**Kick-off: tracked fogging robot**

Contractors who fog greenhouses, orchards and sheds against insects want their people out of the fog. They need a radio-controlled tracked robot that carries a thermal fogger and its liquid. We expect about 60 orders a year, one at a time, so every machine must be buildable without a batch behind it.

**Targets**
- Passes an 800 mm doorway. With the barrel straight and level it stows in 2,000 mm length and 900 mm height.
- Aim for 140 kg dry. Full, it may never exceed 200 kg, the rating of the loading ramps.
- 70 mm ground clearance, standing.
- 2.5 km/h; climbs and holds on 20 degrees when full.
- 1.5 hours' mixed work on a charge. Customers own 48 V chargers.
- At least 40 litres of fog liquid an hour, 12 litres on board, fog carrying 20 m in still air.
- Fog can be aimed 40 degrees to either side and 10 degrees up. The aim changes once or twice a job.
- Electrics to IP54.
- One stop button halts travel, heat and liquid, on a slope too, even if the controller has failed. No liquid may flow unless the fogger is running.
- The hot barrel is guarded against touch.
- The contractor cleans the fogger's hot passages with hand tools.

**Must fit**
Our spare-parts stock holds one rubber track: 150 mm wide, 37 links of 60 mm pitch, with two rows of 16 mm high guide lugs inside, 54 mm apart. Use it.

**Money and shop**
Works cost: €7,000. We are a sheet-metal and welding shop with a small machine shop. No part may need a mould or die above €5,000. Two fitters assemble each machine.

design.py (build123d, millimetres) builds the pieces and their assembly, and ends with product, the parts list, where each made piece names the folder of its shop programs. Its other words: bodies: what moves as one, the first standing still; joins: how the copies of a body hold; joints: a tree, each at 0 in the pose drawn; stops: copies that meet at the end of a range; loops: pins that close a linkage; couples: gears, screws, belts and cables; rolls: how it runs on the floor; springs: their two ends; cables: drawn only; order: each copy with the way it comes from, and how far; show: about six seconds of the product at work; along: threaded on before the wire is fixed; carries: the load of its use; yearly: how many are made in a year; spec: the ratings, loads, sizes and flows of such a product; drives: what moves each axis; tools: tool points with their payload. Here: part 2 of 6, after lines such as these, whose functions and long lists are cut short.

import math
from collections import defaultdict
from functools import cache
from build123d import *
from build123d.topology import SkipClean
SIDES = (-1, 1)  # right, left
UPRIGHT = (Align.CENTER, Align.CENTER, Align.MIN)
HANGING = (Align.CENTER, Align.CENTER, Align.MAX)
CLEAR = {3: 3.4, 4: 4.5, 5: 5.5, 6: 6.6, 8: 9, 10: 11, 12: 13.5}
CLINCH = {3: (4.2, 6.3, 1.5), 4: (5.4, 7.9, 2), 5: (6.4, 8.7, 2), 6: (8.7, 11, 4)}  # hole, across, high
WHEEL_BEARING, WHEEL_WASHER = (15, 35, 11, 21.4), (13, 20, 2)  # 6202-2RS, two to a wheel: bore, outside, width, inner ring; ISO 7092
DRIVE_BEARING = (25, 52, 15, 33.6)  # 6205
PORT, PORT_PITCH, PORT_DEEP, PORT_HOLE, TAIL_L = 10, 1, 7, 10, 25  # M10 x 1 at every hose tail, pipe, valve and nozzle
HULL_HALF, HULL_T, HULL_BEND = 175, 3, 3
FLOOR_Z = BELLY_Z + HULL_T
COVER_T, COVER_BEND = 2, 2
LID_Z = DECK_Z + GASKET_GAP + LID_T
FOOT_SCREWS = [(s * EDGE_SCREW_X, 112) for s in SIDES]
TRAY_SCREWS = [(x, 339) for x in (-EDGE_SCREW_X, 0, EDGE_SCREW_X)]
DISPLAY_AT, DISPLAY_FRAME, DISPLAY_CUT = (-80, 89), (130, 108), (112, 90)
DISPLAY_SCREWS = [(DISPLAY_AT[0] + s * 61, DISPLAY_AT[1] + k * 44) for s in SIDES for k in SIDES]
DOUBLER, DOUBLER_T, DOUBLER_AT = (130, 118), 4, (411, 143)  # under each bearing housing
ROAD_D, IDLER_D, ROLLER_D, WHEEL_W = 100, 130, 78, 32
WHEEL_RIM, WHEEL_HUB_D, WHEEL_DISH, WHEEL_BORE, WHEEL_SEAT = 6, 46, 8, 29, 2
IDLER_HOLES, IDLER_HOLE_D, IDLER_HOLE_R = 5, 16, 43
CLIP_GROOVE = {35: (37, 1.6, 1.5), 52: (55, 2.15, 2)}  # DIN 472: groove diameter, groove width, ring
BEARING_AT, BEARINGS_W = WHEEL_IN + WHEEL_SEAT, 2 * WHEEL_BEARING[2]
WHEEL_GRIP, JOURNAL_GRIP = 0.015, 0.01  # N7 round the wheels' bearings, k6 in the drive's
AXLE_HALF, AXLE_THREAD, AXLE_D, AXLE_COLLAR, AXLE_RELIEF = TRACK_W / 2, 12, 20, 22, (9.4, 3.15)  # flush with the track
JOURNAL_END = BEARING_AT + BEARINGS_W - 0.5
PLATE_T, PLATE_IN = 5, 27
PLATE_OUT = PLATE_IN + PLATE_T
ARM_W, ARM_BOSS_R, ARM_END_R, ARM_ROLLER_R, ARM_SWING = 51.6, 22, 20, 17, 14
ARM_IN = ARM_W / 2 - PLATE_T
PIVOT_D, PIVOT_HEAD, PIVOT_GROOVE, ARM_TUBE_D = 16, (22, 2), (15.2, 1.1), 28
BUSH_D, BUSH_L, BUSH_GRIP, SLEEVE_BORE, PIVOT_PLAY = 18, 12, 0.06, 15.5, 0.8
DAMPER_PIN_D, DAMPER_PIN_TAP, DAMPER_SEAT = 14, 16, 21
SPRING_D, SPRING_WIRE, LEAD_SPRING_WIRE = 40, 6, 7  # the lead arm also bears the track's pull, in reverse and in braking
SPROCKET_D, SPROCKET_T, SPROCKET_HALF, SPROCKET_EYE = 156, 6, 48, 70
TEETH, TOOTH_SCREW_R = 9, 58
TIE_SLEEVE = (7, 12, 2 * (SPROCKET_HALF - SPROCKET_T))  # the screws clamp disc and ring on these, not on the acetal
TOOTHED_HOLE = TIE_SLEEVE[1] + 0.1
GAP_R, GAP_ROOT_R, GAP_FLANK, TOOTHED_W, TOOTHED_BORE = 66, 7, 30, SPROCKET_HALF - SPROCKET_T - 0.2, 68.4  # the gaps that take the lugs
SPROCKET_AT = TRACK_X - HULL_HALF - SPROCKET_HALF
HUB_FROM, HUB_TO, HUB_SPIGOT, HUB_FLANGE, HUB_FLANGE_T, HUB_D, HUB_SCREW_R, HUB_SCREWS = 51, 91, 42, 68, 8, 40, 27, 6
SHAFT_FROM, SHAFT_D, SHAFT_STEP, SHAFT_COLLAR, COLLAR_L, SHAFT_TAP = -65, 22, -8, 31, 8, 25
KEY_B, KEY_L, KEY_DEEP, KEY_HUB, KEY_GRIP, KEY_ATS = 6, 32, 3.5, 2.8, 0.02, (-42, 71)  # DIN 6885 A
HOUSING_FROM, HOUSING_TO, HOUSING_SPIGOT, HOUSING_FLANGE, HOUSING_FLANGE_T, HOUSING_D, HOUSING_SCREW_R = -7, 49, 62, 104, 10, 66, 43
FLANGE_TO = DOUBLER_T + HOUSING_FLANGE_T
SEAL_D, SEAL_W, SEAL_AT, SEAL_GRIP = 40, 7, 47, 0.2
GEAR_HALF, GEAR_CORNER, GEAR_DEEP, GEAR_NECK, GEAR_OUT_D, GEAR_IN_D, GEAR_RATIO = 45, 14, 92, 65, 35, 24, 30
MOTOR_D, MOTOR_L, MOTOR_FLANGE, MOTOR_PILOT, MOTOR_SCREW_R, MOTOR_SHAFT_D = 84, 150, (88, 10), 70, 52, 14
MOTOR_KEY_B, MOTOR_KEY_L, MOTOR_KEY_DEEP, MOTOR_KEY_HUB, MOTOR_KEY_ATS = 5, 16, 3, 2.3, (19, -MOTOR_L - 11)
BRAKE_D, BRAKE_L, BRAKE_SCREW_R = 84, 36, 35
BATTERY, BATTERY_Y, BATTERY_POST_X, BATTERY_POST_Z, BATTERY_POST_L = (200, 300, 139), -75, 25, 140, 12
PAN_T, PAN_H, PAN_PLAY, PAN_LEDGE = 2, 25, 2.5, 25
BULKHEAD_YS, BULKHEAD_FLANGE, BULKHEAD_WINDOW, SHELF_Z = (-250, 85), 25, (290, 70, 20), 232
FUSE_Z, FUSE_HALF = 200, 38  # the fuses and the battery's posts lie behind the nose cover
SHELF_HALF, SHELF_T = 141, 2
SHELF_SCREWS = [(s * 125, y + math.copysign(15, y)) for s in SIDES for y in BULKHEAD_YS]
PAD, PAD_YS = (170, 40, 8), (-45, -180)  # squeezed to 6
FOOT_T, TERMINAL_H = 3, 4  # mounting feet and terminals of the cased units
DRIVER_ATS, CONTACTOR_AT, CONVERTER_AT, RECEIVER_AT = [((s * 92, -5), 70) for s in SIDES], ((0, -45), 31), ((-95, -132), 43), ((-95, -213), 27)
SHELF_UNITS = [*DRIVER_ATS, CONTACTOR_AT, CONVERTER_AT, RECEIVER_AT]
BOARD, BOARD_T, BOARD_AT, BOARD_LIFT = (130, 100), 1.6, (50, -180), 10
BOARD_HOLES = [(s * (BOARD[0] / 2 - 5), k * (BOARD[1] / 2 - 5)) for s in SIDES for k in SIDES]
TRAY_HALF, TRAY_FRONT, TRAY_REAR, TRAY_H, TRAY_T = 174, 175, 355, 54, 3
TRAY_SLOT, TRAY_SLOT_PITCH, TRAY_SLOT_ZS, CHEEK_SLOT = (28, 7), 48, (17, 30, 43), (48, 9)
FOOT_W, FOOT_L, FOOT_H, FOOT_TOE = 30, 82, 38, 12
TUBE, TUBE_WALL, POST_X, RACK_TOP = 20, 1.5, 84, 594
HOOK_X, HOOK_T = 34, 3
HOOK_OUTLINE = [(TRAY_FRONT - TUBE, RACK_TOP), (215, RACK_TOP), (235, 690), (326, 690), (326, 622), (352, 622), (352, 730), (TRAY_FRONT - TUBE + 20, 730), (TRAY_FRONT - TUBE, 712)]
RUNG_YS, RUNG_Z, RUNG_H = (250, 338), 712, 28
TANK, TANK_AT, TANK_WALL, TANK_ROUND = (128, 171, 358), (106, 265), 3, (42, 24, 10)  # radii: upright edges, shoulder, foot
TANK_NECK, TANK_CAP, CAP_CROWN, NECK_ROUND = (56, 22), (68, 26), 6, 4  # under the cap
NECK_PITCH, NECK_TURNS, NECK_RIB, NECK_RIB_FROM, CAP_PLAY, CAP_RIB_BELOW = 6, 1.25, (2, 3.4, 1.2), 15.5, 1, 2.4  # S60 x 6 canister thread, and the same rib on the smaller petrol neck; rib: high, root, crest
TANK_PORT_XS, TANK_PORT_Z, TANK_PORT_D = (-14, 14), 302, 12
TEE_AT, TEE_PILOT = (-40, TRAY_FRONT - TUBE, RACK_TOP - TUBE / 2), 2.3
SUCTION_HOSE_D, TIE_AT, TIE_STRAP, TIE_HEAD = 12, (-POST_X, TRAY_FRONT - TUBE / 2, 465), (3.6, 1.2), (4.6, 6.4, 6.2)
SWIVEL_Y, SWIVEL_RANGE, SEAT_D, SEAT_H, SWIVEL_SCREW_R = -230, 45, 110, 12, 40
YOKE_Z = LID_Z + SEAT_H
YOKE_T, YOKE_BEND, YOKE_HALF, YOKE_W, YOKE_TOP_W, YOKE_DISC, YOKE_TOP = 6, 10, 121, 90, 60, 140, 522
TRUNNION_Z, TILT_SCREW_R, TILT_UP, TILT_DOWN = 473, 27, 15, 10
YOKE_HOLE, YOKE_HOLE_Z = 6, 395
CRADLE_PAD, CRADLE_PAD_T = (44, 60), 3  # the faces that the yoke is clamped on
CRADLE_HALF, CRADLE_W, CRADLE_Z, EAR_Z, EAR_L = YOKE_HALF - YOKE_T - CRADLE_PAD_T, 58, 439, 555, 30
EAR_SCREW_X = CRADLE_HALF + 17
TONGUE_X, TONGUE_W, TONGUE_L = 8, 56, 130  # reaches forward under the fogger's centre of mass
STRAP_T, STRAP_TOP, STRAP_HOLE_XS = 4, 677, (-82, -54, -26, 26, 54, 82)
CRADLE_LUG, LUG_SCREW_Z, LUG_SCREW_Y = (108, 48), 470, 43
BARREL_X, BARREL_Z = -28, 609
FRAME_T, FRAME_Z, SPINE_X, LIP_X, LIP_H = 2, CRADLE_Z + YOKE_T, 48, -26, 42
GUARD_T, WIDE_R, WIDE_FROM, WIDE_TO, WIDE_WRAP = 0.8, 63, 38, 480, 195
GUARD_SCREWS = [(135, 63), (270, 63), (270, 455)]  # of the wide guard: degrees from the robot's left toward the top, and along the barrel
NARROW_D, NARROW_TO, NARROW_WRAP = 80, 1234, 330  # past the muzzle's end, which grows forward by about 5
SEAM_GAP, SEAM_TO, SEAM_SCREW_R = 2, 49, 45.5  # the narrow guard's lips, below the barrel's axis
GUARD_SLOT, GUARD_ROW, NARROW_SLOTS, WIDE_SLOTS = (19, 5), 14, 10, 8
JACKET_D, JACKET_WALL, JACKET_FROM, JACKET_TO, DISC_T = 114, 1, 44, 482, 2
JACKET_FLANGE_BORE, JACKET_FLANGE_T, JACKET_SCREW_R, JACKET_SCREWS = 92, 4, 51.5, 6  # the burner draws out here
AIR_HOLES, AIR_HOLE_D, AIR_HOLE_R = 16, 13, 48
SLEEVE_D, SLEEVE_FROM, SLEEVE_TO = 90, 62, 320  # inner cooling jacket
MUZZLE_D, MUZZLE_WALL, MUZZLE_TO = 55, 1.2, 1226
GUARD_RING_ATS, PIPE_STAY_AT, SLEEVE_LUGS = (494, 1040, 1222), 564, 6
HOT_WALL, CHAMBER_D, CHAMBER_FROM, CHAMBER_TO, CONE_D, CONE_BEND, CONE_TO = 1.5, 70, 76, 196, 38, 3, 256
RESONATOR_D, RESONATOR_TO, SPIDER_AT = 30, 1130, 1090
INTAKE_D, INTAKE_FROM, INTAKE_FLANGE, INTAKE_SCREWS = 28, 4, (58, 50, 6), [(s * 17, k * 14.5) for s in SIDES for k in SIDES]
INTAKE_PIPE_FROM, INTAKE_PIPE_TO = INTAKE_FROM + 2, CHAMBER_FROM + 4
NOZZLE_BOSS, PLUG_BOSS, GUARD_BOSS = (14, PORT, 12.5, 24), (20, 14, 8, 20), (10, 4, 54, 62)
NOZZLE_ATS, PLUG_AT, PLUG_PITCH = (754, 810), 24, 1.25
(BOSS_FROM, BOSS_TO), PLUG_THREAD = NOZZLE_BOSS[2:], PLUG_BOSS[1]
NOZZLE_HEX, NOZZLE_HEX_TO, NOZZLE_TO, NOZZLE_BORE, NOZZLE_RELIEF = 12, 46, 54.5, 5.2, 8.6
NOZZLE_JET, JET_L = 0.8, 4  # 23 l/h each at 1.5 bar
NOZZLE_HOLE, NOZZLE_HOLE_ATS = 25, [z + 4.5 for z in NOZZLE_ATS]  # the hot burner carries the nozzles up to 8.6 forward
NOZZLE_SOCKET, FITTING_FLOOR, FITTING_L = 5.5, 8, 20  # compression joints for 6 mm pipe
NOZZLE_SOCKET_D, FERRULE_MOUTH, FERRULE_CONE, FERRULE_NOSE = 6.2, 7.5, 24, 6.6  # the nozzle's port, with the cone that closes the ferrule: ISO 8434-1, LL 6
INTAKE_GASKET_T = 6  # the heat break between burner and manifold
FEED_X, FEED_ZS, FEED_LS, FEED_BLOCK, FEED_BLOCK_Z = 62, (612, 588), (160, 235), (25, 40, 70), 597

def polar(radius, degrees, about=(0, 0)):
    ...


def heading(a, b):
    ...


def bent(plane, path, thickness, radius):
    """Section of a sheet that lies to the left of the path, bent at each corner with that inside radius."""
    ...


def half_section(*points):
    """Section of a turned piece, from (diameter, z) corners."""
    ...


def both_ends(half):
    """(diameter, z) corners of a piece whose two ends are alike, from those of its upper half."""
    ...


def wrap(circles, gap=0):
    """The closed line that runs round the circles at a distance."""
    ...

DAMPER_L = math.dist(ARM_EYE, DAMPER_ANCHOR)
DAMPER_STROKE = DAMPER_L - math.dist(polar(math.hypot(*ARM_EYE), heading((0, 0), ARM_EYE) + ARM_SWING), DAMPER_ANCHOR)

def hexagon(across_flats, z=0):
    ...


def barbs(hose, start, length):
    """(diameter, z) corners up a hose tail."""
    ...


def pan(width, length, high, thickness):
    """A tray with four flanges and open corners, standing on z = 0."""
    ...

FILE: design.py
@cache
def make_arm_tube():
    end = ARM_W / 2
    with BuildPart() as tube:
        revolve(half_section(*both_ends([(ARM_TUBE_D, end - 0.5), (ARM_TUBE_D - 1, end), (BUSH_D + 1, end), (BUSH_D, end - 0.5)])), Axis.Z)
    return tube.part


def axle_section(middle_d, middle_half):
    journal, (relief, relief_w) = WHEEL_BEARING[0], AXLE_RELIEF
    middle = [(middle_d, middle_half - 0.3), (middle_d - 0.6, middle_half), (journal, middle_half)]
    thread = [(relief, JOURNAL_END), (relief, JOURNAL_END + relief_w), (AXLE_THREAD, JOURNAL_END + relief_w), (AXLE_THREAD, AXLE_HALF - 1.2), (AXLE_THREAD - 2.4, AXLE_HALF), (0, AXLE_HALF)]
    return half_section(*both_ends([*middle, (journal, JOURNAL_END - 0.5), (journal - 1, JOURNAL_END), *thread]))


@cache
def make_arm_axle():
    with BuildPart() as axle:
        revolve(axle_section(AXLE_D, BEARING_AT), Axis.Z)
    return axle.part


@cache
def make_roller_axle():
    with BuildPart() as axle:
        revolve(axle_section(AXLE_COLLAR, PLATE_IN), Axis.Z)
    return axle.part


@cache
def make_axle_sleeve():
    bore, length = SLEEVE_BORE, BEARING_AT - PLATE_OUT
    with BuildPart() as sleeve:
        revolve(half_section((bore, 0), (AXLE_D - 0.6, 0), (AXLE_D, 0.3), (AXLE_D, length - 0.3), (AXLE_D - 0.6, length), (bore, length)), Axis.Z)
    return sleeve.part


def wheel(d, holes=0):
    seat, (groove, groove_w, _) = WHEEL_BEARING[1] - WHEEL_GRIP, CLIP_GROOVE[WHEEL_BEARING[1]]
    clip = WHEEL_SEAT + BEARINGS_W
    bore = [(seat + 1, WHEEL_W), (seat, WHEEL_W - 0.5), (seat, clip + groove_w), (groove, clip + groove_w), (groove, clip), (seat, clip), (seat, WHEEL_SEAT), (WHEEL_BORE, WHEEL_SEAT), (WHEEL_BORE, 0)]
    with BuildPart() as disc:
        revolve(half_section((d - 3, 0), (d, 1.5), (d, WHEEL_W - 1.5), (d - 3, WHEEL_W), *bore), Axis.Z)
        with BuildSketch(Plane.XY, Plane.XY.offset(WHEEL_W)):
            Circle(d / 2 - WHEEL_RIM)
            Circle(WHEEL_HUB_D / 2, mode=Mode.SUBTRACT)
        extrude(amount=WHEEL_DISH, both=True, mode=Mode.SUBTRACT)
        if holes:
            with PolarLocations(IDLER_HOLE_R, holes):
                Hole(IDLER_HOLE_D / 2)
    return disc.part


@cache
def make_road_wheel():
    return wheel(ROAD_D)


@cache
def make_roller():
    return wheel(ROLLER_D)


@cache
def make_idler():
    return wheel(IDLER_D, IDLER_HOLES)


PISTON_AT = 72  # where the damper's piston tops out


@cache
def make_damper_body():
    with BuildPart() as body:
        revolve(half_section((0, 8), (14, 8), (14, DAMPER_SEAT - 5), (SPRING_D, DAMPER_SEAT - 5), (SPRING_D, DAMPER_SEAT), (23, DAMPER_SEAT), (23, PISTON_AT + 6), (10.1, PISTON_AT + 6), (10.1, PISTON_AT), (18.1, PISTON_AT), (18.1, PISTON_AT - 6 - DAMPER_STROKE), (0, PISTON_AT - 6 - DAMPER_STROKE)), Axis.Z)
        with Locations(Plane.YZ):
            Cylinder(11, 20)
            Cylinder(9, 2 * PLATE_IN - 0.6)
            Hole(DAMPER_PIN_D / 2 + 0.05)
    return body.part


@cache
def make_damper_rod():
    seat = DAMPER_L - DAMPER_SEAT
    with BuildPart() as rod:
        revolve(half_section((0, PISTON_AT - 6), (18, PISTON_AT - 6), (18, PISTON_AT), (10, PISTON_AT), (10, seat), (SPRING_D, seat), (SPRING_D, seat + 5), (14, seat + 5), (14, DAMPER_L - 8), (0, DAMPER_L - 8)), Axis.Z)
        with Locations(Plane.YZ.shift_origin((0, 0, DAMPER_L))):
            Cylinder(11, 20)
            Cylinder(9, 2 * ARM_IN - 0.6)
            Hole(DAMPER_PIN_D / 2 + 0.05)
    return rod.part


# ================================================================ track drive
def sprocket_outline(eye, hole):
    with BuildSketch() as outline:
        Circle(SPROCKET_D / 2)
        Circle(eye / 2, mode=Mode.SUBTRACT)
        with PolarLocations(TOOTH_SCREW_R, TEETH):
            Circle(hole / 2, mode=Mode.SUBTRACT)
    return outline.sketch


@cache
def make_sprocket_ring():
    with BuildPart() as ring:
        extrude(sprocket_outline(SPROCKET_EYE, CLEAR[6]), amount=SPROCKET_T)
    return ring.part


@cache
def make_sprocket_disc():
    with BuildPart() as disc:
        extrude(sprocket_outline(HUB_SPIGOT + 0.2, 6), amount=SPROCKET_T)
        with PolarLocations(HUB_SCREW_R, HUB_SCREWS):
            Hole(6 / 2)
    return disc.part


# A gap on the x axis: the mouth and the root of one flank, then the root and the mouth of the other.
GAP_ROOTS = [polar(GAP_ROOT_R, s * (90 + GAP_FLANK), (GAP_R, 0)) for s in (1, -1)]
GAP_CORNERS = [polar(22, GAP_FLANK, GAP_ROOTS[0]), *GAP_ROOTS, polar(22, -GAP_FLANK, GAP_ROOTS[1])]


@cache
def make_toothed_wheel():
    with BuildSketch() as gap:
        Polygon(*GAP_CORNERS, align=None)
        with Locations((GAP_R, 0)):
            Circle(GAP_ROOT_R)
    with BuildPart() as toothed:
        with BuildSketch():
            add(sprocket_outline(TOOTHED_BORE, TOOTHED_HOLE))
            with PolarLocations(0, TEETH, 180 / TEETH):
                add(gap.sketch, mode=Mode.SUBTRACT)
        extrude(amount=TOOTHED_W)
        chamfer(toothed.edges().filter_by(lambda edge: edge.is_closed and edge.radius > 20), 0.5)
    return toothed.part


@cache
def make_tie_sleeve():
    bore, d, length = TIE_SLEEVE
    with BuildPart() as sleeve:
        revolve(half_section(*both_ends([(d, length / 2 - 0.3), (d - 0.6, length / 2), (bore, length / 2)])), Axis.Z)
    return sleeve.part


def keyway(bore, width, depth):
    """Section of a bore with its keyway toward +x."""
    with BuildSketch() as section:
        Circle(bore / 2)
        Rectangle(bore / 2 + depth, width, align=(Align.MIN, Align.CENTER))
    return section.sketch


@cache
def make_sprocket_hub():
    flange = SPROCKET_AT + SPROCKET_T
    with BuildPart() as hub:
        revolve(half_section((SHAFT_D + 1, HUB_FROM), (HUB_SPIGOT - 1, HUB_FROM), (HUB_SPIGOT, HUB_FROM + 0.5), (HUB_SPIGOT, flange), (HUB_FLANGE, flange), (HUB_FLANGE, flange + HUB_FLANGE_T), (HUB_D, flange + HUB_FLANGE_T), (HUB_D, HUB_TO - 1), (HUB_D - 2, HUB_TO), (SHAFT_D, HUB_TO), (SHAFT_D, HUB_FROM + 0.5)), Axis.Z)
        extrude(keyway(SHAFT_D, KEY_B, KEY_HUB), amount=HUB_TO, mode=Mode.SUBTRACT)
        with PolarLocations(HUB_SCREW_R, HUB_SCREWS):
            Hole(CLEAR[6] / 2)
    return hub.part


@cache
def make_drive_shaft():
    seat, collar, end = DRIVE_BEARING[0] + JOURNAL_GRIP, DRIVE_BEARING[2], HUB_TO - 0.5
    d = SHAFT_D - 0.02
    with BuildPart() as shaft:
        revolve(half_section((0, SHAFT_FROM), (d - 2, SHAFT_FROM), (d, SHAFT_FROM + 1), (d, SHAFT_STEP), (seat - 1, SHAFT_STEP), (seat, SHAFT_STEP + 1), (seat, collar), (SHAFT_COLLAR, collar), (SHAFT_COLLAR, collar + COLLAR_L), (seat, collar + COLLAR_L), (seat, HUB_FROM - 1), (seat - 0.6, HUB_FROM), (d, HUB_FROM), (d, end - 1), (d - 2, end), (10, end), (10, end - SHAFT_TAP), (0, end - SHAFT_TAP - 3)), Axis.Z)
        with BuildSketch(Plane.YZ.offset(SHAFT_D / 2 - KEY_DEEP)):
            with Locations(*[(0, z) for z in KEY_ATS]):
                SlotOverall(KEY_L, KEY_B - KEY_GRIP, rotation=90)
        extrude(amount=KEY_B, mode=Mode.SUBTRACT)
    return shaft.part


@cache
def make_bearing_housing():
    seat, (groove, groove_w, _) = DRIVE_BEARING[1], CLIP_GROOVE[DRIVE_BEARING[1]]
    floor = 2 * DRIVE_BEARING[2] + COLLAR_L
    outside = [(HOUSING_SPIGOT - 1, HOUSING_FROM), (HOUSING_SPIGOT, HOUSING_FROM + 0.5), (HOUSING_SPIGOT, DOUBLER_T), (HOUSING_FLANGE, DOUBLER_T), (HOUSING_FLANGE, FLANGE_TO - 1), (HOUSING_FLANGE - 2, FLANGE_TO), (HOUSING_D, FLANGE_TO), (HOUSING_D, HOUSING_TO - 2), (HOUSING_D - 4, HOUSING_TO)]
    inside = [(30, HOUSING_TO), (30, SEAL_AT), (SEAL_D, SEAL_AT), (SEAL_D, floor + 1.5), (46, floor + 0.7), (46, floor), (seat, floor), (seat, 0), (groove, 0), (groove, -groove_w), (seat, -groove_w), (seat, HOUSING_FROM + 0.5), (seat + 1, HOUSING_FROM)]
    with BuildPart() as housing:
        revolve(half_section(*outside, *inside), Axis.Z)
        with PolarLocations(HOUSING_SCREW_R, 4, 45):
            Hole(CLEAR[8] / 2)
    return housing.part


# The gearbox, like the housing, has z outward from the hull's side; its input faces -y.
GEAR_MIDDLE = -HULL_T - GEAR_DEEP / 2
GEAR_INPUT = Plane((0, -GEAR_NECK, GEAR_MIDDLE), x_dir=(1, 0, 0), z_dir=(0, 1, 0))
GEAR_INPUT_L = GEAR_NECK - GEAR_OUT_D / 2 - 1
CROWN_D, CROWN_FROM, CROWN_TO = 76, GEAR_MIDDLE - 30, GEAR_MIDDLE - 16  # the wheel on the output and the collar on the input
INPUT_COLLAR_D, INPUT_COLLAR_FROM, INPUT_COLLAR_TO = 30, 8, 20


@cache
def make_gearbox():
    with BuildPart() as case:
        with BuildSketch(Plane.XY.offset(-HULL_T)) as outline:
            with Locations((0, (GEAR_HALF - GEAR_NECK) / 2)):
                Rectangle(2 * GEAR_HALF, GEAR_HALF + GEAR_NECK)
            fillet(outline.vertices().group_by(Axis.Y)[-1], GEAR_CORNER)
        extrude(amount=-GEAR_DEEP)
        Hole(GEAR_OUT_D / 2 + 0.05)
        with Locations((0, 0, CROWN_FROM - 0.05)):
            Cylinder(CROWN_D / 2 + 0.5, CROWN_TO - CROWN_FROM + 0.1, align=UPRIGHT, mode=Mode.SUBTRACT)
        Hole(HOUSING_SPIGOT / 2 + 0.03, 0.5 - HOUSING_FROM)
        with Locations((0, 0, -HULL_T)):  # lead-in for the housing's spigot
            Cone(HOUSING_SPIGOT / 2, HOUSING_SPIGOT / 2 + 1, 1, align=HANGING, mode=Mode.SUBTRACT)
        with PolarLocations(HOUSING_SCREW_R, 4, 45):
            Hole(8 / 2, HULL_T + 16)
        with Locations(GEAR_INPUT):
            Cylinder(GEAR_IN_D / 2 + 0.05, GEAR_NECK, align=UPRIGHT, mode=Mode.SUBTRACT)
            with Locations((0, 0, INPUT_COLLAR_FROM - 0.05)):
                Cylinder(INPUT_COLLAR_D / 2 + 0.5, INPUT_COLLAR_TO - INPUT_COLLAR_FROM + 0.1, align=UPRIGHT, mode=Mode.SUBTRACT)
            Cylinder(MOTOR_PILOT / 2 + 0.03, 3.5, align=UPRIGHT, mode=Mode.SUBTRACT)
            with PolarLocations(MOTOR_SCREW_R, 4, 45):
                Cylinder(6 / 2, 14, align=UPRIGHT, mode=Mode.SUBTRACT)
    return case.part


@cache
def make_gearbox_output():
    with BuildPart() as sleeve:
        revolve(half_section((0, SHAFT_STEP - 1), (GEAR_OUT_D, SHAFT_STEP - 1), (GEAR_OUT_D, CROWN_TO), (CROWN_D, CROWN_TO), (CROWN_D, CROWN_FROM), (GEAR_OUT_D, CROWN_FROM), (GEAR_OUT_D, -HULL_T - GEAR_DEEP), (0, -HULL_T - GEAR_DEEP)), Axis.Z)
        extrude(keyway(SHAFT_D, KEY_B, KEY_HUB), amount=-2 * GEAR_DEEP, mode=Mode.SUBTRACT)
        chamfer(sleeve.faces().sort_by(Axis.Z)[-1].inner_wires()[0].edges(), 1)  # lead-in for shaft and key
    return sleeve.part


@cache
def make_gearbox_input():
    with BuildPart() as pinion:
        revolve(half_section((0, 5), (GEAR_IN_D, 5), (GEAR_IN_D, INPUT_COLLAR_FROM), (INPUT_COLLAR_D, INPUT_COLLAR_FROM), (INPUT_COLLAR_D, INPUT_COLLAR_TO), (GEAR_IN_D, INPUT_COLLAR_TO), (GEAR_IN_D, GEAR_INPUT_L), (0, GEAR_INPUT_L)), Axis.Z)
        extrude(keyway(MOTOR_SHAFT_D, MOTOR_KEY_B, MOTOR_KEY_HUB), amount=33, mode=Mode.SUBTRACT)
    return pinion.part


# The motor has z along its shaft from the flange, and its terminal box toward +x.
MOTOR_BOX = (16, 44, 50)
MOTOR_BOX_AT = (MOTOR_D / 2 + MOTOR_BOX[0] / 2 - 4, 0, -MOTOR_L + 45)


@cache
def make_motor():
    with BuildPart() as case:
        with BuildSketch():
            RectangleRounded(MOTOR_FLANGE[0], MOTOR_FLANGE[0], 6)
            with PolarLocations(MOTOR_SCREW_R, 4, 45):
                Circle(CLEAR[6] / 2, mode=Mode.SUBTRACT)
        extrude(amount=-MOTOR_FLANGE[1])
        Cylinder(MOTOR_D / 2, MOTOR_L, align=HANGING)
        Cylinder(MOTOR_PILOT / 2, 3, align=UPRIGHT)
        with Locations(MOTOR_BOX_AT):
            Box(*MOTOR_BOX)
        Hole(MOTOR_SHAFT_D / 2 + 0.05)
        with Locations((0, 0, -MOTOR_L)), PolarLocations(BRAKE_SCREW_R, 3):
            Cylinder(4 / 2, 12, align=UPRIGHT, mode=Mode.SUBTRACT)
    return case.part


@cache
def make_motor_shaft():
    with BuildPart() as shaft:
        revolve(half_section((0, 30), (MOTOR_SHAFT_D - 1, 30), (MOTOR_SHAFT_D, 29.5), (MOTOR_SHAFT_D, -MOTOR_L - 21.5), (MOTOR_SHAFT_D - 1, -MOTOR_L - 22), (0, -MOTOR_L - 22)), Axis.Z)
        with BuildSketch(Plane.YZ.offset(MOTOR_SHAFT_D / 2 - MOTOR_KEY_DEEP)):
            with Locations(*[(0, z) for z in MOTOR_KEY_ATS]):
                SlotOverall(MOTOR_KEY_L, MOTOR_KEY_B - KEY_GRIP, rotation=90)
        extrude(amount=MOTOR_KEY_B, mode=Mode.SUBTRACT)
    return shaft.part


@cache
def make_brake():
    with BuildPart() as body:
        revolve(half_section((62, 0), (BRAKE_D, 0), (BRAKE_D, 2 - BRAKE_L), (BRAKE_D - 4, -BRAKE_L), (26, -BRAKE_L), (26, -6.2), (62, -6.2)), Axis.Z)
        with PolarLocations(BRAKE_SCREW_R, 3):
            Hole(4.3 / 2)
    return body.part


@cache
def make_brake_disc():
    with BuildPart() as disc:
        revolve(half_section((0, -0.1), (60, -0.1), (60, -6.1), (24, -6.1), (24, -20), (0, -20)), Axis.Z)
        extrude(keyway(MOTOR_SHAFT_D, MOTOR_KEY_B, MOTOR_KEY_HUB), amount=-BRAKE_L, mode=Mode.SUBTRACT)
    return disc.part


# ================================================================ electrics
@cache
def make_battery():
    with BuildPart() as pack:
        Box(*BATTERY, align=UPRIGHT)
        fillet(pack.edges(), 5)
        with Locations(*[Plane((s * BATTERY_POST_X, BATTERY[1] / 2, BATTERY_POST_Z - FLOOR_Z - PAN_T), z_dir=(0, 1, 0)) for s in SIDES]):
            Cylinder(9, BATTERY_POST_L, align=UPRIGHT)
    return pack.part


@cache
def make_battery_pad():
    with BuildPart() as pad:
        Box(*PAD, align=HANGING)
    return pad.part


@cache
def make_shelf():
    with BuildPart() as shelf:
        with BuildSketch():
            with Locations((0, sum(BULKHEAD_YS) / 2)):
                RectangleRounded(2 * SHELF_HALF, BULKHEAD_YS[1] - BULKHEAD_YS[0] + 2 * BULKHEAD_FLANGE, 6)
            with Locations(*SHELF_SCREWS):
                Circle(CLEAR[5] / 2, mode=Mode.SUBTRACT)
            with Locations(*[(x, y + k * half) for (x, y), half in SHELF_UNITS for k in SIDES]):
                Circle(CLINCH[4][0] / 2, mode=Mode.SUBTRACT)
            with Locations(BOARD_AT), Locations(*BOARD_HOLES):
                Circle(CLINCH[3][0] / 2, mode=Mode.SUBTRACT)
        extrude(amount=SHELF_T)
    return shelf.part


def cased_unit(size, half, terminals=(), fins=0):
    """A case on a foot with two screw holes along y; terminals (x, y) stand on its top."""
    with BuildPart() as unit:
        with BuildSketch():
            RectangleRounded(size[0], 2 * half + 10, 3)
            with Locations((0, -half), (0, half)):
                Circle(CLEAR[4] / 2, mode=Mode.SUBTRACT)
        extrude(amount=FOOT_T)
        Box(*size, align=UPRIGHT)
        if fins:
            with Locations((0, 0, size[2])), GridLocations(size[0] / (fins + 1), 0, fins, 1):
                Box(4, size[1] / 2, 12, mode=Mode.SUBTRACT)
        if terminals:
            with Locations(*[(x, y, size[2]) for x, y in terminals]):
                Cylinder(5, TERMINAL_H, align=UPRIGHT)
    return unit.part


DRIVER, DRIVER_TERMINALS = (90, 126, 36), {"plus": (-28, -48), "minus": (-10, -48), "signal": (28, -48), "phases": (-24, 48), "Hall": (0, 48), "brake": (24, 48)}
CONTACTOR, CONTACTOR_TERMINALS = (60, 48, 42), {"in": (0, 15), "out": (0, -2), "coil": (-20, -15), "coil return": (20, -15)}
FUSE, FUSE_TERMINALS = (36, 62, 26), {"in": (0, 20), "out": (0, -20), "charge": (-12, 0), "controls": (12, 0)}
CONVERTER, CONVERTER_TERMINALS = (74, 74, 32), {"plus": (-20, 28), "minus": (0, 28), "out": (22, -28)}
RECEIVER, RECEIVER_TERMINALS = (32, 42, 16), {"channels": (6, 10), "aerial": (-8, -10)}


@cache
def make_motor_driver():
    return cased_unit(DRIVER, DRIVER_ATS[0][1], DRIVER_TERMINALS.values(), fins=9)


@cache
def make_contactor():
    return cased_unit(CONTACTOR, CONTACTOR_AT[1], CONTACTOR_TERMINALS.values())


@cache
def make_fuse_block():
    return cased_unit(FUSE, FUSE_HALF, FUSE_TERMINALS.values())


@cache
def make_converter():
    return cased_unit(CONVERTER, CONVERTER_AT[1], CONVERTER_TERMINALS.values(), fins=7)


@cache
def make_receiver():
    return cased_unit(RECEIVER, RECEIVER_AT[1], RECEIVER_TERMINALS.values())


@cache
def make_control_board():
    with BuildPart() as board:
        Box(*BOARD, BOARD_T, align=UPRIGHT)
        with Locations(*BOARD_HOLES):
            Hole(3.2 / 2)
    return board.part


# ================================================================ fittings of the tail panel; z = 0 is the panel's face
DISPLAY_DEEP, SWITCH_DEEP, SOCKET_DEEP, AERIAL_DEEP, START_DEEP, LIGHT_DEEP = 22, 40, 20, 16, 22, 24


@cache
def make_display():
    with BuildPart() as display:
        with BuildSketch():
            RectangleRounded(*DISPLAY_FRAME, 5)
            with Locations(*[(x - DISPLAY_AT[0], y - DISPLAY_AT[1]) for x, y in DISPLAY_SCREWS]):
                Circle(CLEAR[3] / 2, mode=Mode.SUBTRACT)
        extrude(amount=5)
        Box(DISPLAY_CUT[0] - 2, DISPLAY_CUT[1] - 2, DISPLAY_DEEP, align=HANGING)
        with Locations((0, 0, 3)):
            Box(*DISPLAY_CUT, 2, align=UPRIGHT, mode=Mode.SUBTRACT)
    return display.part


@cache
def make_display_glass():
    with BuildPart() as glass:
        with Locations((0, 0, 3)):
            Box(*DISPLAY_CUT, 1.5, align=UPRIGHT)
    return glass.part


def panel_barrel(thread, collar, high, deep):
    """Section of a fitting that passes a round hole and is held by a nut."""
    return half_section((0, high), (collar - 2, high), (collar, high - 1), (collar, 0), (thread, 0), (thread, -12), (thread - 3, -12), (thread - 3, -deep), (0, -deep))


@cache
def make_stop_switch():
    with BuildPart() as body:
        revolve(panel_barrel(22, 30, 11, SWITCH_DEEP), Axis.Z)
    return body.part


@cache
def make_stop_button():
    with BuildPart() as head:
        revolve(half_section((0, 11), (18, 11), (18, 18), (40, 20), (40, 28), (0, 28)), Axis.Z)
        fillet(head.edges().sort_by(Axis.Z)[-1], 5)
    return head.part


@cache
def make_key_switch():
    with BuildPart() as switch:
        revolve(panel_barrel(22, 30, 9, SWITCH_DEEP), Axis.Z)
        with BuildSketch(Plane.XZ):
            with Locations((0, 18)):
                RectangleRounded(20, 22, 7)
        extrude(amount=1.2, both=True)
    return switch.part


@cache
def make_charge_socket():
    with BuildPart() as socket:
        revolve(panel_barrel(20, 25, 9, SOCKET_DEEP), Axis.Z)
        with Locations((0, 0, 9)), GridLocations(8, 0, 2, 1):  # the contacts lie sunk
            Hole(1.3, 8)
    return socket.part


SOCKET_COLLAR, SOCKET_NOSE, FOGGER_PLUG_L, FOGGER_CABLE_D = 3, 9, 42, 10


@cache
def make_fogger_socket():
    with BuildPart() as socket:
        revolve(panel_barrel(20, 25, SOCKET_COLLAR, SOCKET_DEEP), Axis.Z)
        with Locations((0, 0, SOCKET_COLLAR)):
            Cylinder(20 / 2, SOCKET_NOSE, align=UPRIGHT)
        with Locations((0, 0, SOCKET_COLLAR + SOCKET_NOSE)), PolarLocations(5, 6):  # the contacts lie sunk
            Hole(1, 8)
    return socket.part


@cache
def make_fogger_plug():
    """z = 0 on its socket's nose."""
    ring = 1 - SOCKET_NOSE
    with BuildPart() as plug:
        revolve(half_section((0, 0), (20, 0), (20, ring), (26, ring), (26, 8), (21, 8), (21, 30), (14, FOGGER_PLUG_L), (0, FOGGER_PLUG_L)), Axis.Z)
        with PolarLocations(5, 6):
            Cylinder(0.95, 7, align=HANGING)
    return plug.part


@cache
def make_aerial():
    with BuildPart() as aerial:
        revolve(panel_barrel(8, 14, 8, AERIAL_DEEP), Axis.Z)
        Cone(5, 4, 40, align=UPRIGHT)
    return aerial.part


@cache
def make_warning_light():
    with BuildPart() as light:
        revolve(panel_barrel(22, 30, 28, LIGHT_DEEP), Axis.Z)
    return light.part


# ================================================================ tank rack
TRAY_Y = (TRAY_FRONT + TRAY_REAR) / 2


@cache
def make_tank_tray():
    with BuildPart() as tray:
        add(Pos(0, TRAY_Y, 0) * pan(2 * TRAY_HALF, TRAY_REAR - TRAY_FRONT, TRAY_H, TRAY_T))
        with BuildSketch(Plane.XZ):
            for row, z in enumerate(TRAY_SLOT_ZS):
                with Locations((0, z)), GridLocations(TRAY_SLOT_PITCH, 0, 6 + row % 2, 1):
                    SlotOverall(*TRAY_SLOT)
        extrude(amount=-2 * TRAY_REAR, mode=Mode.SUBTRACT)
        with BuildSketch(Plane.YZ):
            with Locations((TRAY_Y - 42, 20), (TRAY_Y - 42, 40)):
                SlotOverall(*CHEEK_SLOT)
            with Locations((TRAY_Y + 42, 28)):
                SlotOverall(CHEEK_SLOT[0], 2 * CHEEK_SLOT[1])
        extrude(amount=2 * TRAY_HALF, both=True, mode=Mode.SUBTRACT)
        with Locations(*[(x, y, TRAY_T) for x, y in TRAY_SCREWS]):
            Hole(CLEAR[5] / 2, TRAY_T)
    return tray.part


@cache
def make_tray_divider():
    with BuildPart() as divider:
        with BuildSketch(Plane.YZ) as outline:
            Rectangle(TRAY_REAR - TRAY_FRONT - 2 * TRAY_T - 1, TRAY_H - TRAY_T, align=(Align.CENTER, Align.MIN))
            chamfer(outline.vertices(), TRAY_T + 1)
        extrude(amount=TRAY_T / 2, both=True)
    return divider.part


@cache
def make_tray_foot():
    half = FOOT_W / 2
    with BuildPart() as foot:
        extrude(bent(Plane.XZ, [(-half, FOOT_H), (-half, 0), (half, 0), (half, FOOT_H)], COVER_T, COVER_BEND), amount=FOOT_L)
        with BuildSketch(Plane.YZ):
            Polygon((-FOOT_L, FOOT_TOE), (-8, FOOT_H), (-FOOT_L, FOOT_H), align=None)
        extrude(amount=FOOT_W, both=True, mode=Mode.SUBTRACT)
        with Locations((0, FOOT_SCREWS[0][1] - TRAY_FRONT)):
            Hole(CLEAR[5] / 2)
    return foot.part


def square_tube(plane):
    with BuildSketch(plane) as section:
        RectangleRounded(TUBE, TUBE, 2 * TUBE_WALL)
        RectangleRounded(TUBE - 2 * TUBE_WALL, TUBE - 2 * TUBE_WALL, TUBE_WALL, mode=Mode.SUBTRACT)
    return section.sketch


POST_L = RACK_TOP - TUBE / 2 - LID_Z  # along the middle, to the mitre


@cache
def make_rack_post():
    with BuildPart() as post:
        extrude(square_tube(Plane.XY), amount=POST_L + TUBE)
        split(bisect_by=Plane((0, 0, POST_L), z_dir=(-1, 0, 1)), keep=Keep.BOTTOM)
    return post.part


@cache
def make_rack_bar():
    with BuildPart() as bar:
        extrude(square_tube(Plane.YZ), amount=POST_X + TUBE, both=True)
        for s in SIDES:
            split(bisect_by=Plane((s * POST_X, 0, 0), z_dir=(s, 0, -1)), keep=Keep.BOTTOM)
        with Locations(Plane((TEE_AT[0], -TUBE / 2, 0), z_dir=(0, -1, 0))):
            Hole(TEE_PILOT / 2, 2 * TUBE_WALL)
    return bar.part


@cache
def make_hook_plate():
    with BuildPart() as plate:
        with BuildSketch(Plane.YZ) as outline:
            Polygon(*HOOK_OUTLINE, align=None)
            fillet(outline.vertices().filter_by_position(Axis.Y, RACK_TOP + 1, math.inf), 12)
            with Locations((188, 660)), GridLocations(0, 26, 1, 4):
                SlotOverall(42, 11, mode=Mode.SUBTRACT)
            with Locations((sum(RUNG_YS) / 2, RUNG_Z)):
                SlotOverall(56, 11, mode=Mode.SUBTRACT)
        extrude(amount=HOOK_T / 2, both=True)
    return plate.part


@cache
def make_rack_rung():
    with BuildPart() as rung:
        Box(2 * HOOK_X - HOOK_T, HOOK_T, RUNG_H)
    return rung.part


def neck_rib(d, way, z):
    """A right-handed thread rib that rises from z on that diameter, outward (1) or inward (-1)."""
    high, root, crest = NECK_RIB
    with BuildPart() as rib:
        with BuildSketch(Plane.XZ):
            Polygon(*[(d / 2 + way * out, z + up / 2) for out, up in ((-0.5, -root), (0, -root), (high, -crest), (high, crest), (0, root), (-0.5, root))][::way], align=None)
        with BuildLine():
            Helix(NECK_PITCH, NECK_TURNS * NECK_PITCH, d / 2, (0, 0, z))
        sweep(is_frenet=True)
    return rib.part

def canister(size, rounds, neck, neck_y=0, wall=0):
    """A closed canister standing on z = 0, or with wall the room inside it."""
    upright, shoulder, foot = (r - wall for r in rounds)
    with BuildPart() as body:
        with BuildSketch(Plane.XY.offset(wall)):
            RectangleRounded(size[0] - 2 * wall, size[1] - 2 * wall, upright)
        extrude(amount=size[2] - 2 * wall)
        fillet(body.edges().group_by(Axis.Z)[-1], shoulder)
        fillet(body.edges().group_by(Axis.Z)[0], foot)
        with Locations((0, neck_y, size[2] - wall)):
            Cylinder(neck[0] / 2 - wall, neck[1], align=UPRIGHT)
        fillet(body.edges().sort_by(Axis.Z)[-1], NECK_ROUND - wall)
        if wall:
            fillet(body.edges().filter_by(lambda edge: edge.is_closed).sort_by(Axis.Z)[0], wall)
        else:
            with Locations((0, neck_y, size[2] + neck[1])):
                add(neck_rib(neck[0], 1, -NECK_RIB_FROM))
    return body.part


MOUTH_LESS = 12  # a mouth is so much narrower than its neck


@cache
def make_tank():
    with BuildPart() as tank:
        add(canister(TANK, TANK_ROUND, TANK_NECK))
        add(canister(TANK, TANK_ROUND, TANK_NECK, wall=TANK_WALL), mode=Mode.SUBTRACT)
        with Locations((0, 0, TANK[2] + TANK_NECK[1])):
            Hole((TANK_NECK[0] - MOUTH_LESS) / 2, 2 * TANK_WALL)
        with Locations(*[Plane((x, -TANK[1] / 2, TANK_PORT_Z), z_dir=(0, -1, 0)) for x in TANK_PORT_XS]):
            Hole(TANK_PORT_D / 2, 2 * TANK_WALL)
    return tank.part


@cache
def make_screw_cap(size, neck):
    """z = 0 lies on the neck's rim."""
    crown, bore = CAP_CROWN, neck[0] + 2 * NECK_RIB[0] + CAP_PLAY
    with BuildPart() as cap:
        revolve(half_section((0, crown), (size[0] - 6, crown), (size[0] - 2, crown - 2), (size[0] - 2, crown - size[1]), (bore, crown - size[1]), (bore, 0), (0, 0)), Axis.Z)
        add(neck_rib(bore, -1, -NECK_RIB_FROM - CAP_RIB_BELOW))
        with Locations((0, 0, crown - size[1])), PolarLocations(size[0] / 2 - 1, 16):
            Box(2.4, 5, size[1] - 3, align=UPRIGHT)
    return cap.part


ELBOW_OUT, ELBOW_UP, ELBOW_IN = 9, 24, 18
STRAINER_H, STRAINER_Z = 34, TANK_WALL - 0.3  # its soft foot stands on the tank's floor


@cache
def make_elbow(hose):
    """Its rubber bush snaps into a wall at z = 0; one tail points to +y, the other into the tank."""
    tail, lip = hose + 1, -TANK_WALL - 0.3
    with BuildPart() as elbow:
        revolve(half_section((0, ELBOW_OUT + 5), (10, ELBOW_OUT + 5), (10, 3), (18, 3), (18, 0), (TANK_PORT_D + 0.3, 0), (TANK_PORT_D + 0.3, lip), (TANK_PORT_D + 1.5, lip), (10, -7), (tail, -7), (tail, -ELBOW_IN), (0, -ELBOW_IN)), Axis.Z)
        with Locations(Plane((0, 0, ELBOW_OUT), z_dir=(0, 1, 0))):
            Cylinder(tail / 2, ELBOW_UP, align=UPRIGHT)
            Cylinder(hose / 3, ELBOW_UP, align=UPRIGHT, mode=Mode.SUBTRACT)
        with Locations((0, 0, ELBOW_OUT + 2)):
            Hole(hose / 3, 2 * ELBOW_UP)
    return elbow.part


@cache
def make_strainer(hose):
    with BuildPart() as strainer:
        revolve(half_section((0, 0), (16, 0), (16, 18), (10, 20), *barbs(hose, 20, STRAINER_H - 20), (0, STRAINER_H)), Axis.Z)
    return strainer.part


TEE_OUT, TEE_LEG, TEE_TAILS = 12, 26, ((-29, 1), (-15, 1), (-22, -1))


@cache
def make_hose_tee():
    """Two tails up and one down, on a lug that is screwed to z = 0."""
    with BuildPart() as tee:
        with Locations((-8, 0, 0)):
            Box(32, 14, 3, align=UPRIGHT)
        with Locations((-22, 0, 0)):
            Box(26, 14, TEE_OUT + 7, align=UPRIGHT)
        Hole(CLEAR[3] / 2)
        for x, way in TEE_TAILS:
            with Locations(Plane((x, 0, TEE_OUT), z_dir=(0, way, 0))):
                Cylinder(3.5 if way > 0 else 4.5, TEE_LEG, align=UPRIGHT)
    return tee.part


TIE_HOSE = (2, -(TUBE + SUCTION_HOSE_D) / 2)  # the hose's middle from the post's


@cache
def make_cable_tie():
    corner, (width, thickness) = TUBE / 2 - 2 * TUBE_WALL, TIE_STRAP
    bundle = [(TIE_HOSE, SUCTION_HOSE_D / 2), *(((x * corner, y * corner), 2 * TUBE_WALL) for x, y in ((1, -1), (1, 1), (-1, 1), (-1, -1)))]
    with BuildPart() as tie:
        with BuildSketch():
            add(Face(wrap(bundle, thickness)))
            add(Face(wrap(bundle)), mode=Mode.SUBTRACT)
        extrude(amount=width / 2, both=True)
        with Locations((TUBE / 2, 0, 0)):
            Box(*TIE_HEAD, align=(Align.MIN, Align.CENTER, Align.CENTER))
    return tie.part


# ================================================================ yoke and cradle; y = 0 is the swivel's axis
SWIVEL_SCREWS = [(0, 0), *((s * SWIVEL_SCREW_R, 0) for s in SIDES)]
TILT_SCREWS = [(0, TRUNNION_Z), (0, TRUNNION_Z + TILT_SCREW_R)]


@cache
def make_swivel_seat():
    with BuildPart() as seat:
        Cylinder(SEAT_D / 2, SEAT_H, align=UPRIGHT)
        with Locations(*SWIVEL_SCREWS):
            Hole(8 / 2)
    return seat.part


def arc_slot(radius, start, sweep):
    """For an M8 screw that swings about the origin."""
    with BuildSketch() as slot:
        SlotArc(Edge.make_three_point_arc(*[polar(radius, start + k * sweep / 2) for k in range(3)]), 8.4)
    return slot.sketch


@cache
def make_yoke():
    knee = YOKE_Z + YOKE_T + YOKE_BEND + 4
    with BuildPart() as yoke:
        extrude(bent(Plane.XZ, [(-YOKE_HALF, YOKE_TOP), (-YOKE_HALF, YOKE_Z), (YOKE_HALF, YOKE_Z), (YOKE_HALF, YOKE_TOP)], YOKE_T, YOKE_BEND), amount=YOKE_W / 2, both=True)
        with BuildSketch(Plane.YZ) as cheek:
            Polygon((-YOKE_W / 2, YOKE_Z), (YOKE_W / 2, YOKE_Z), (YOKE_W / 2, knee), (YOKE_TOP_W / 2, YOKE_TOP), (-YOKE_TOP_W / 2, YOKE_TOP), (-YOKE_W / 2, knee), align=None)
            fillet(cheek.vertices().group_by(Axis.Y)[-1], 24)
            with Locations((0, YOKE_HOLE_Z)):
                Circle(YOKE_HOLE / 2, mode=Mode.SUBTRACT)
            with Locations((0, TRUNNION_Z)):
                Circle(8.2 / 2, mode=Mode.SUBTRACT)
                add(arc_slot(TILT_SCREW_R, 90 - TILT_UP, TILT_UP + TILT_DOWN), mode=Mode.SUBTRACT)
        extrude(amount=YOKE_HALF, both=True, mode=Mode.INTERSECT)
        with Locations((0, 0, YOKE_Z)):
            Cylinder(YOKE_DISC / 2, YOKE_T, align=UPRIGHT)
        with BuildSketch(Plane.XY.offset(YOKE_Z)):
            Circle(8.2 / 2)
            for middle in (0, 180):
                add(arc_slot(SWIVEL_SCREW_R, middle - SWIVEL_RANGE, 2 * SWIVEL_RANGE))
        extrude(amount=YOKE_T, mode=Mode.SUBTRACT)
    return yoke.part


def ear_holes():
    with BuildSketch(Plane.XY.offset(EAR_Z)) as holes:
        with Locations(*[(s * EAR_SCREW_X, 0) for s in SIDES]):
            Circle(CLEAR[6] / 2)
    return holes.sketch


@cache
def make_cradle():
    inside, ear = CRADLE_HALF - YOKE_T, CRADLE_HALF + EAR_L
    with BuildPart() as cradle:
        extrude(bent(Plane.XZ, [(ear, EAR_Z), (inside, EAR_Z), (inside, FRAME_Z), (-inside, FRAME_Z), (-inside, EAR_Z), (-ear, EAR_Z)], YOKE_T, YOKE_BEND), amount=CRADLE_W / 2, both=True)
        fillet(cradle.edges().filter_by(Axis.Z).filter_by(lambda e: abs(e.center().X) > ear - 1), 12)
        with BuildSketch(Plane.XY.offset(CRADLE_Z)) as tongue:
            with Locations((TONGUE_X, 0)):
                Rectangle(TONGUE_W, TONGUE_L, align=(Align.CENTER, Align.MAX))
            fillet(tongue.vertices().group_by(Axis.Y)[0], 12)
        extrude(amount=YOKE_T)
        fillet(cradle.edges().filter_by(Axis.Z).filter_by(lambda e: abs(e.center().X - TONGUE_X) < TONGUE_W and abs(e.center().Y + CRADLE_W / 2) < 0.1), 10)
        extrude(ear_holes(), amount=-YOKE_T, mode=Mode.SUBTRACT)
        with Locations(Plane.YZ), Locations(*TILT_SCREWS):
            Hole(8 / 2)
    return cradle.part


@cache
def make_cradle_pad():
    with BuildPart() as pad:
        with BuildSketch(Plane.YZ):
            with Locations((0, TRUNNION_Z + TILT_SCREW_R / 2)):
                RectangleRounded(*CRADLE_PAD, 12)
            with Locations(*TILT_SCREWS):
                Circle(8 / 2, mode=Mode.SUBTRACT)
        extrude(amount=CRADLE_PAD_T / 2, both=True)
    return pad.part


@cache
def make_cradle_lug():
    with BuildPart() as lug:
        with BuildSketch(Plane.YZ) as outline:
            Rectangle(*CRADLE_LUG, align=(Align.CENTER, Align.MIN))
            fillet(outline.vertices(), 4)
            with Locations(*[(s * LUG_SCREW_Y, LUG_SCREW_Z - FRAME_Z) for s in SIDES]):
                Circle(CLEAR[6] / 2, mode=Mode.SUBTRACT)
        extrude(amount=-YOKE_T)
    return lug.part


@cache
def make_strap():
    inside, ear, under = CRADLE_HALF - YOKE_T, CRADLE_HALF + EAR_L, STRAP_TOP - STRAP_T
    with BuildPart() as strap:
        extrude(bent(Plane.XZ, [(-ear, EAR_Z), (-inside, EAR_Z), (-inside, under), (inside, under), (inside, EAR_Z), (ear, EAR_Z)], STRAP_T, STRAP_T), amount=CRADLE_W / 2, both=True)
        fillet(strap.edges().filter_by(Axis.Z).filter_by(lambda e: abs(e.center().X) > ear - 1), 12)
        extrude(ear_holes(), amount=STRAP_T, mode=Mode.SUBTRACT)
        with Locations(*[(x, 0) for x in STRAP_HOLE_XS]):
            Hole(4.5)
    return strap.part


STRAP_PAD, STRAP_PAD_X = (20, 40, 10), 86  # squeezed to 9, over the bar in the control box


@cache
def make_strap_pad():
    with BuildPart() as pad:
        Box(*STRAP_PAD, align=HANGING)
    return pad.part


# ================================================================ pulse-jet engine; z runs forward along the barrel, y is up
def pipe(d, wall, start, end):
    return half_section((d - 2 * wall, start), (d, start), (d, end), (d - 2 * wall, end))


def annulus(d, bore):
    with BuildSketch() as ring:
        Circle(d / 2)
        Circle(bore / 2, mode=Mode.SUBTRACT)
    return ring.sketch


def radial(degrees, z):
    """On the barrel's axis, with z outward at that angle and x to the rear."""
    return Plane((0, 0, z), x_dir=(0, 0, -1), z_dir=polar(1, degrees))


# Each nozzle points at its feed pipe.
FEED_AXES = [(FEED_X - BARREL_X, z - BARREL_Z) for z in FEED_ZS]
NOZZLE_TURNS = [heading((0, 0), axis) for axis in FEED_AXES]
NOZZLE_PLANES, NOZZLE_HOLE_PLANES = ([radial(*at) for at in zip(NOZZLE_TURNS, places)] for places in (NOZZLE_ATS, NOZZLE_HOLE_ATS))
PLUG_PLANE, GUARD_PLANES = radial(270, PLUG_AT), [radial(*at) for at in GUARD_SCREWS]
SLIP = 0.2  # a cut ring slips over its tube before it is welded


def side_holes(d, planes):
    return [Solid.make_cylinder(d / 2, NARROW_D, plane) for plane in planes]


@cache
def make_chamber():
    with BuildPart() as chamber:
        revolve(pipe(CHAMBER_D, HOT_WALL, CHAMBER_FROM, CHAMBER_TO), Axis.Z)
    return chamber.part


@cache
def make_chamber_head():
    with BuildPart() as head:
        extrude(annulus(CHAMBER_D, INTAKE_D + SLIP), amount=DISC_T)
    return head.part


CONE_INSIDE = [(RESONATOR_D / 2 - HOT_WALL, CONE_TO - HOT_WALL), (CONE_D / 2, CONE_TO - HOT_WALL), (CHAMBER_D / 2 - HOT_WALL, CHAMBER_TO)]  # radius, z


@cache
def make_chamber_cone():
    with BuildPart() as cone:
        revolve(bent(Plane.XZ, CONE_INSIDE, HOT_WALL, CONE_BEND), Axis.Z)
    return cone.part


@cache
def make_resonator():
    with BuildPart() as tube:
        revolve(pipe(RESONATOR_D, HOT_WALL, CONE_TO, RESONATOR_TO), Axis.Z)
        add(side_holes(NOZZLE_BOSS[0], NOZZLE_PLANES), mode=Mode.SUBTRACT)
    return tube.part


def welded_boss(d, tapped, start, end):
    with BuildPart() as boss:
        revolve(half_section((tapped, start), (d - 0.7, start), (d - 0.1, start + 0.3), (d - 0.1, end), (tapped, end)), Axis.Z)
    return boss.part


@cache
def make_nozzle_boss():
    return welded_boss(*NOZZLE_BOSS)


@cache
def make_plug_boss():
    return welded_boss(*PLUG_BOSS)


@cache
def make_guard_boss():
    return welded_boss(*GUARD_BOSS)


NOZZLE_TIP = BOSS_FROM - 1
NOZZLE_FLOOR = NOZZLE_TIP + JET_L + 0.3 * (NOZZLE_BORE - NOZZLE_JET)


def ferrule_depth(d):
    """How far below its mouth the ferrule's cone has narrowed to this diameter."""
    return (FERRULE_MOUTH - d) / 2 / math.tan(math.radians(FERRULE_CONE / 2))


@cache
def make_nozzle():
    socket, seat = NOZZLE_SOCKET_D, NOZZLE_TO - NOZZLE_SOCKET
    inner_thread = [(NOZZLE_RELIEF, NOZZLE_TIP), (PORT, NOZZLE_TIP + 0.7), (PORT, BOSS_TO - 2), (NOZZLE_RELIEF, BOSS_TO - 2)]
    outer_thread = [(NOZZLE_RELIEF, NOZZLE_HEX_TO + 2), (PORT, NOZZLE_HEX_TO + 2), (PORT, NOZZLE_TO - 0.7), (NOZZLE_RELIEF, NOZZLE_TO)]
    cone = [(FERRULE_MOUTH, NOZZLE_TO), (socket, NOZZLE_TO - ferrule_depth(socket))]
    bore = [(socket, seat), (NOZZLE_BORE, seat - 0.3 * (socket - NOZZLE_BORE)), (NOZZLE_BORE, NOZZLE_FLOOR), (NOZZLE_JET, NOZZLE_TIP + JET_L), (NOZZLE_JET, NOZZLE_TIP)]
    with BuildPart() as nozzle:
        extrude(hexagon(NOZZLE_HEX, BOSS_TO), amount=NOZZLE_HEX_TO - BOSS_TO)
        revolve(half_section((0, NOZZLE_TIP), *inner_thread, *outer_thread, (0, NOZZLE_TO)), Axis.Z)
        revolve(half_section((0, NOZZLE_TO), *cone, *bore, (0, NOZZLE_TIP)), Axis.Z, mode=Mode.SUBTRACT)
    return nozzle.part


@cache
def make_spider():  # centres the resonator and lets it grow forward
    with BuildPart() as spider:
        with BuildSketch():
            Circle(RESONATOR_D / 2 + 3)
            with PolarLocations(0, 3, 90):
                Rectangle(MUZZLE_D, 6, align=(Align.MIN, Align.CENTER))
            Circle(MUZZLE_D / 2 - MUZZLE_WALL - 0.3, mode=Mode.INTERSECT)
            Circle((RESONATOR_D + SLIP) / 2, mode=Mode.SUBTRACT)
        extrude(amount=DISC_T)
    return spider.part


@cache
def make_intake_pipe():
    with BuildPart() as tube:
        revolve(pipe(INTAKE_D, HOT_WALL, INTAKE_PIPE_FROM, INTAKE_PIPE_TO), Axis.Z)
        add(side_holes(PLUG_BOSS[0], [PLUG_PLANE]), mode=Mode.SUBTRACT)
    return tube.part


def intake_outline(bore, holes):
    with BuildSketch() as outline:
        RectangleRounded(*INTAKE_FLANGE[:2], 12)
        Circle(bore / 2, mode=Mode.SUBTRACT)
        with Locations(*INTAKE_SCREWS):
            Circle(holes / 2, mode=Mode.SUBTRACT)
    return outline.sketch


@cache
def make_intake_flange():
    with BuildPart() as flange:
        extrude(intake_outline(INTAKE_D + SLIP, 6), amount=INTAKE_FLANGE[2])
    return flange.part


@cache
def make_intake_gasket():
    with BuildPart() as gasket:
        extrude(intake_outline(INTAKE_D - 2, CLEAR[6]), amount=INTAKE_GASKET_T)
    return gasket.part


@cache
def make_cooling_sleeve():
    with BuildPart() as tube:
        revolve(pipe(SLEEVE_D, JACKET_WALL, SLEEVE_FROM, SLEEVE_TO), Axis.Z)
    return tube.part


@cache
def make_sleeve_ring():  # its lugs bear in the jacket, so the muzzle tube is held at two places
    with BuildPart() as ring:
        with BuildSketch():
            Circle(SLEEVE_D / 2)
            with PolarLocations(0, SLEEVE_LUGS, 90):
                Rectangle(JACKET_D, 12, align=(Align.MIN, Align.CENTER))
            Circle(JACKET_D / 2 - JACKET_WALL - SLIP, mode=Mode.INTERSECT)
            Circle((MUZZLE_D + SLIP) / 2, mode=Mode.SUBTRACT)
        extrude(amount=DISC_T)
    return ring.part


@cache
def make_muzzle_tube():
    with BuildPart() as tube:
        revolve(pipe(MUZZLE_D, MUZZLE_WALL, SLEEVE_TO, MUZZLE_TO), Axis.Z)
        add(side_holes(NOZZLE_HOLE, NOZZLE_HOLE_PLANES), mode=Mode.SUBTRACT)
    return tube.part


@cache
def make_jacket():
    with BuildPart() as tube:
        revolve(pipe(JACKET_D, JACKET_WALL, JACKET_FROM, JACKET_TO), Axis.Z)
        add(side_holes(GUARD_BOSS[0], GUARD_PLANES), mode=Mode.SUBTRACT)
    return tube.part


@cache
def make_jacket_flange():
    with BuildPart() as flange:
        extrude(annulus(JACKET_D, JACKET_FLANGE_BORE), amount=JACKET_FLANGE_T)
        with PolarLocations(JACKET_SCREW_R, JACKET_SCREWS):
            Hole(4 / 2)
    return flange.part


@cache
def make_jacket_cap():
    with BuildPart() as cap:
        extrude(annulus(JACKET_D, INTAKE_D + SLIP), amount=DISC_T)
        with PolarLocations(JACKET_SCREW_R, JACKET_SCREWS):
            Hole(CLEAR[4] / 2)
    return cap.part


@cache
def make_air_ring():
    with BuildPart() as ring:
        extrude(annulus(JACKET_D, MUZZLE_D + SLIP), amount=DISC_T)
        with PolarLocations(AIR_HOLE_R, AIR_HOLES):
            Hole(AIR_HOLE_D / 2)
    return ring.part


@cache
def make_guard_ring():
    with BuildPart() as ring:
        extrude(annulus(NARROW_D - 2 * GUARD_T, MUZZLE_D + SLIP), amount=DISC_T)
    return ring.part


NARROW_FROM = JACKET_TO + DISC_T
NARROW_L, NARROW_HOLES = NARROW_TO - NARROW_FROM, [(a, z - NARROW_FROM) for a, z in zip(NOZZLE_TURNS, NOZZLE_HOLE_ATS)]
# The narrow guard's roll runs out straight to a lip on each side; screws draw the lips together, and so clamp it on the three rings.
ROLL_FROM = 90 - NARROW_WRAP / 2
ROLL_END = polar(NARROW_D / 2 - GUARD_T, ROLL_FROM)
SEAM_PATH = [ROLL_END, polar((ROLL_END[0] - SEAM_GAP / 2) / -math.sin(math.radians(ROLL_FROM)), ROLL_FROM - 90, ROLL_END), (SEAM_GAP / 2, -SEAM_TO)]
SEAM_SCREW_ATS = [z + DISC_T / 2 - NARROW_FROM for z in GUARD_RING_ATS]


def guard_rows(start, end):
    count = int((end - start - 24) // GUARD_ROW) + 1
    return [(start + end) / 2 + (k - (count - 1) / 2) * GUARD_ROW for k in range(count)]


# Slots as (degrees from the robot's left toward the top, z). The narrow guard has its seam below, and no slot beside the nozzles' holes.
NARROW_STEP, WIDE_STEP = 360 / NARROW_SLOTS, 23
NARROW_GRID = [(90 + (k - (NARROW_SLOTS - 3 + row % 2) / 2) * NARROW_STEP, z) for row, z in enumerate(guard_rows(0, NARROW_L)) for k in range(NARROW_SLOTS - 2 + row % 2)]
NARROW_PATTERN = [(a, z) for a, z in NARROW_GRID if all(math.hypot(math.radians(a - turn) * NARROW_D / 2, z - at) > NOZZLE_HOLE for turn, at in NARROW_HOLES)]
WIDE_PATTERN = [(90 + (k + 0.6 + row % 2 / 2) * WIDE_STEP, z) for row, z in enumerate(guard_rows(WIDE_FROM, WIDE_TO)) for k in range(WIDE_SLOTS - row % 2)]


def slotted(section, span, radius, pattern, holes=()):
    """A rolled guard, in bands of two rows. Its slots open out with the radius, as they do when a punched sheet is rolled."""
    half = math.degrees(GUARD_SLOT[0] / (radius - GUARD_T / 2)) / 2
    with BuildPart() as slot:
        with BuildSketch():
            Polygon(polar(radius - 3, -half), polar(radius + 3, -half), polar(radius + 3, half), polar(radius - 3, half), align=None)
        extrude(amount=GUARD_SLOT[1] / 2, both=True)
    edges = [span[0], *(z + GUARD_ROW / 2 for z in guard_rows(*span)[1:-1:2]), span[1]]
    with SkipClean(), BuildPart() as guard:
        for start, end in zip(edges, edges[1:]):
            extrude(Pos(0, 0, start) * section, amount=end - start, dir=(0, 0, 1), clean=False)
        add([*(Location((0, 0, z), (0, 0, a)) * slot.part for a, z in pattern), *holes], clean=False, mode=Mode.SUBTRACT)
    return guard.part


@cache
def make_narrow_guard():
    outside, inside = NARROW_D / 2, NARROW_D / 2 - GUARD_T
    lip = bent(Plane.XY, SEAM_PATH, GUARD_T, GUARD_T)
    with BuildSketch() as section:
        with BuildLine():
            for r, end in zip((outside, inside), (ROLL_FROM, ROLL_FROM + NARROW_WRAP)):
                CenterArc((0, 0), r, ROLL_FROM, NARROW_WRAP)
                Line(polar(outside, end), polar(inside, end))
        make_face()
        add(lip)
        mirror(lip, Plane.YZ)
    screw_holes = [Solid.make_cylinder(CLEAR[3] / 2, 2 * SEAM_GAP, Plane((-SEAM_GAP, -SEAM_SCREW_R, z), z_dir=(1, 0, 0))) for z in SEAM_SCREW_ATS]
    return slotted(section.sketch, (0, NARROW_L), outside, NARROW_PATTERN, side_holes(NOZZLE_HOLE, [radial(*at) for at in NARROW_HOLES]) + screw_holes)


SPINE_FACE = SPINE_X - FRAME_T - BARREL_X  # from the barrel's axis
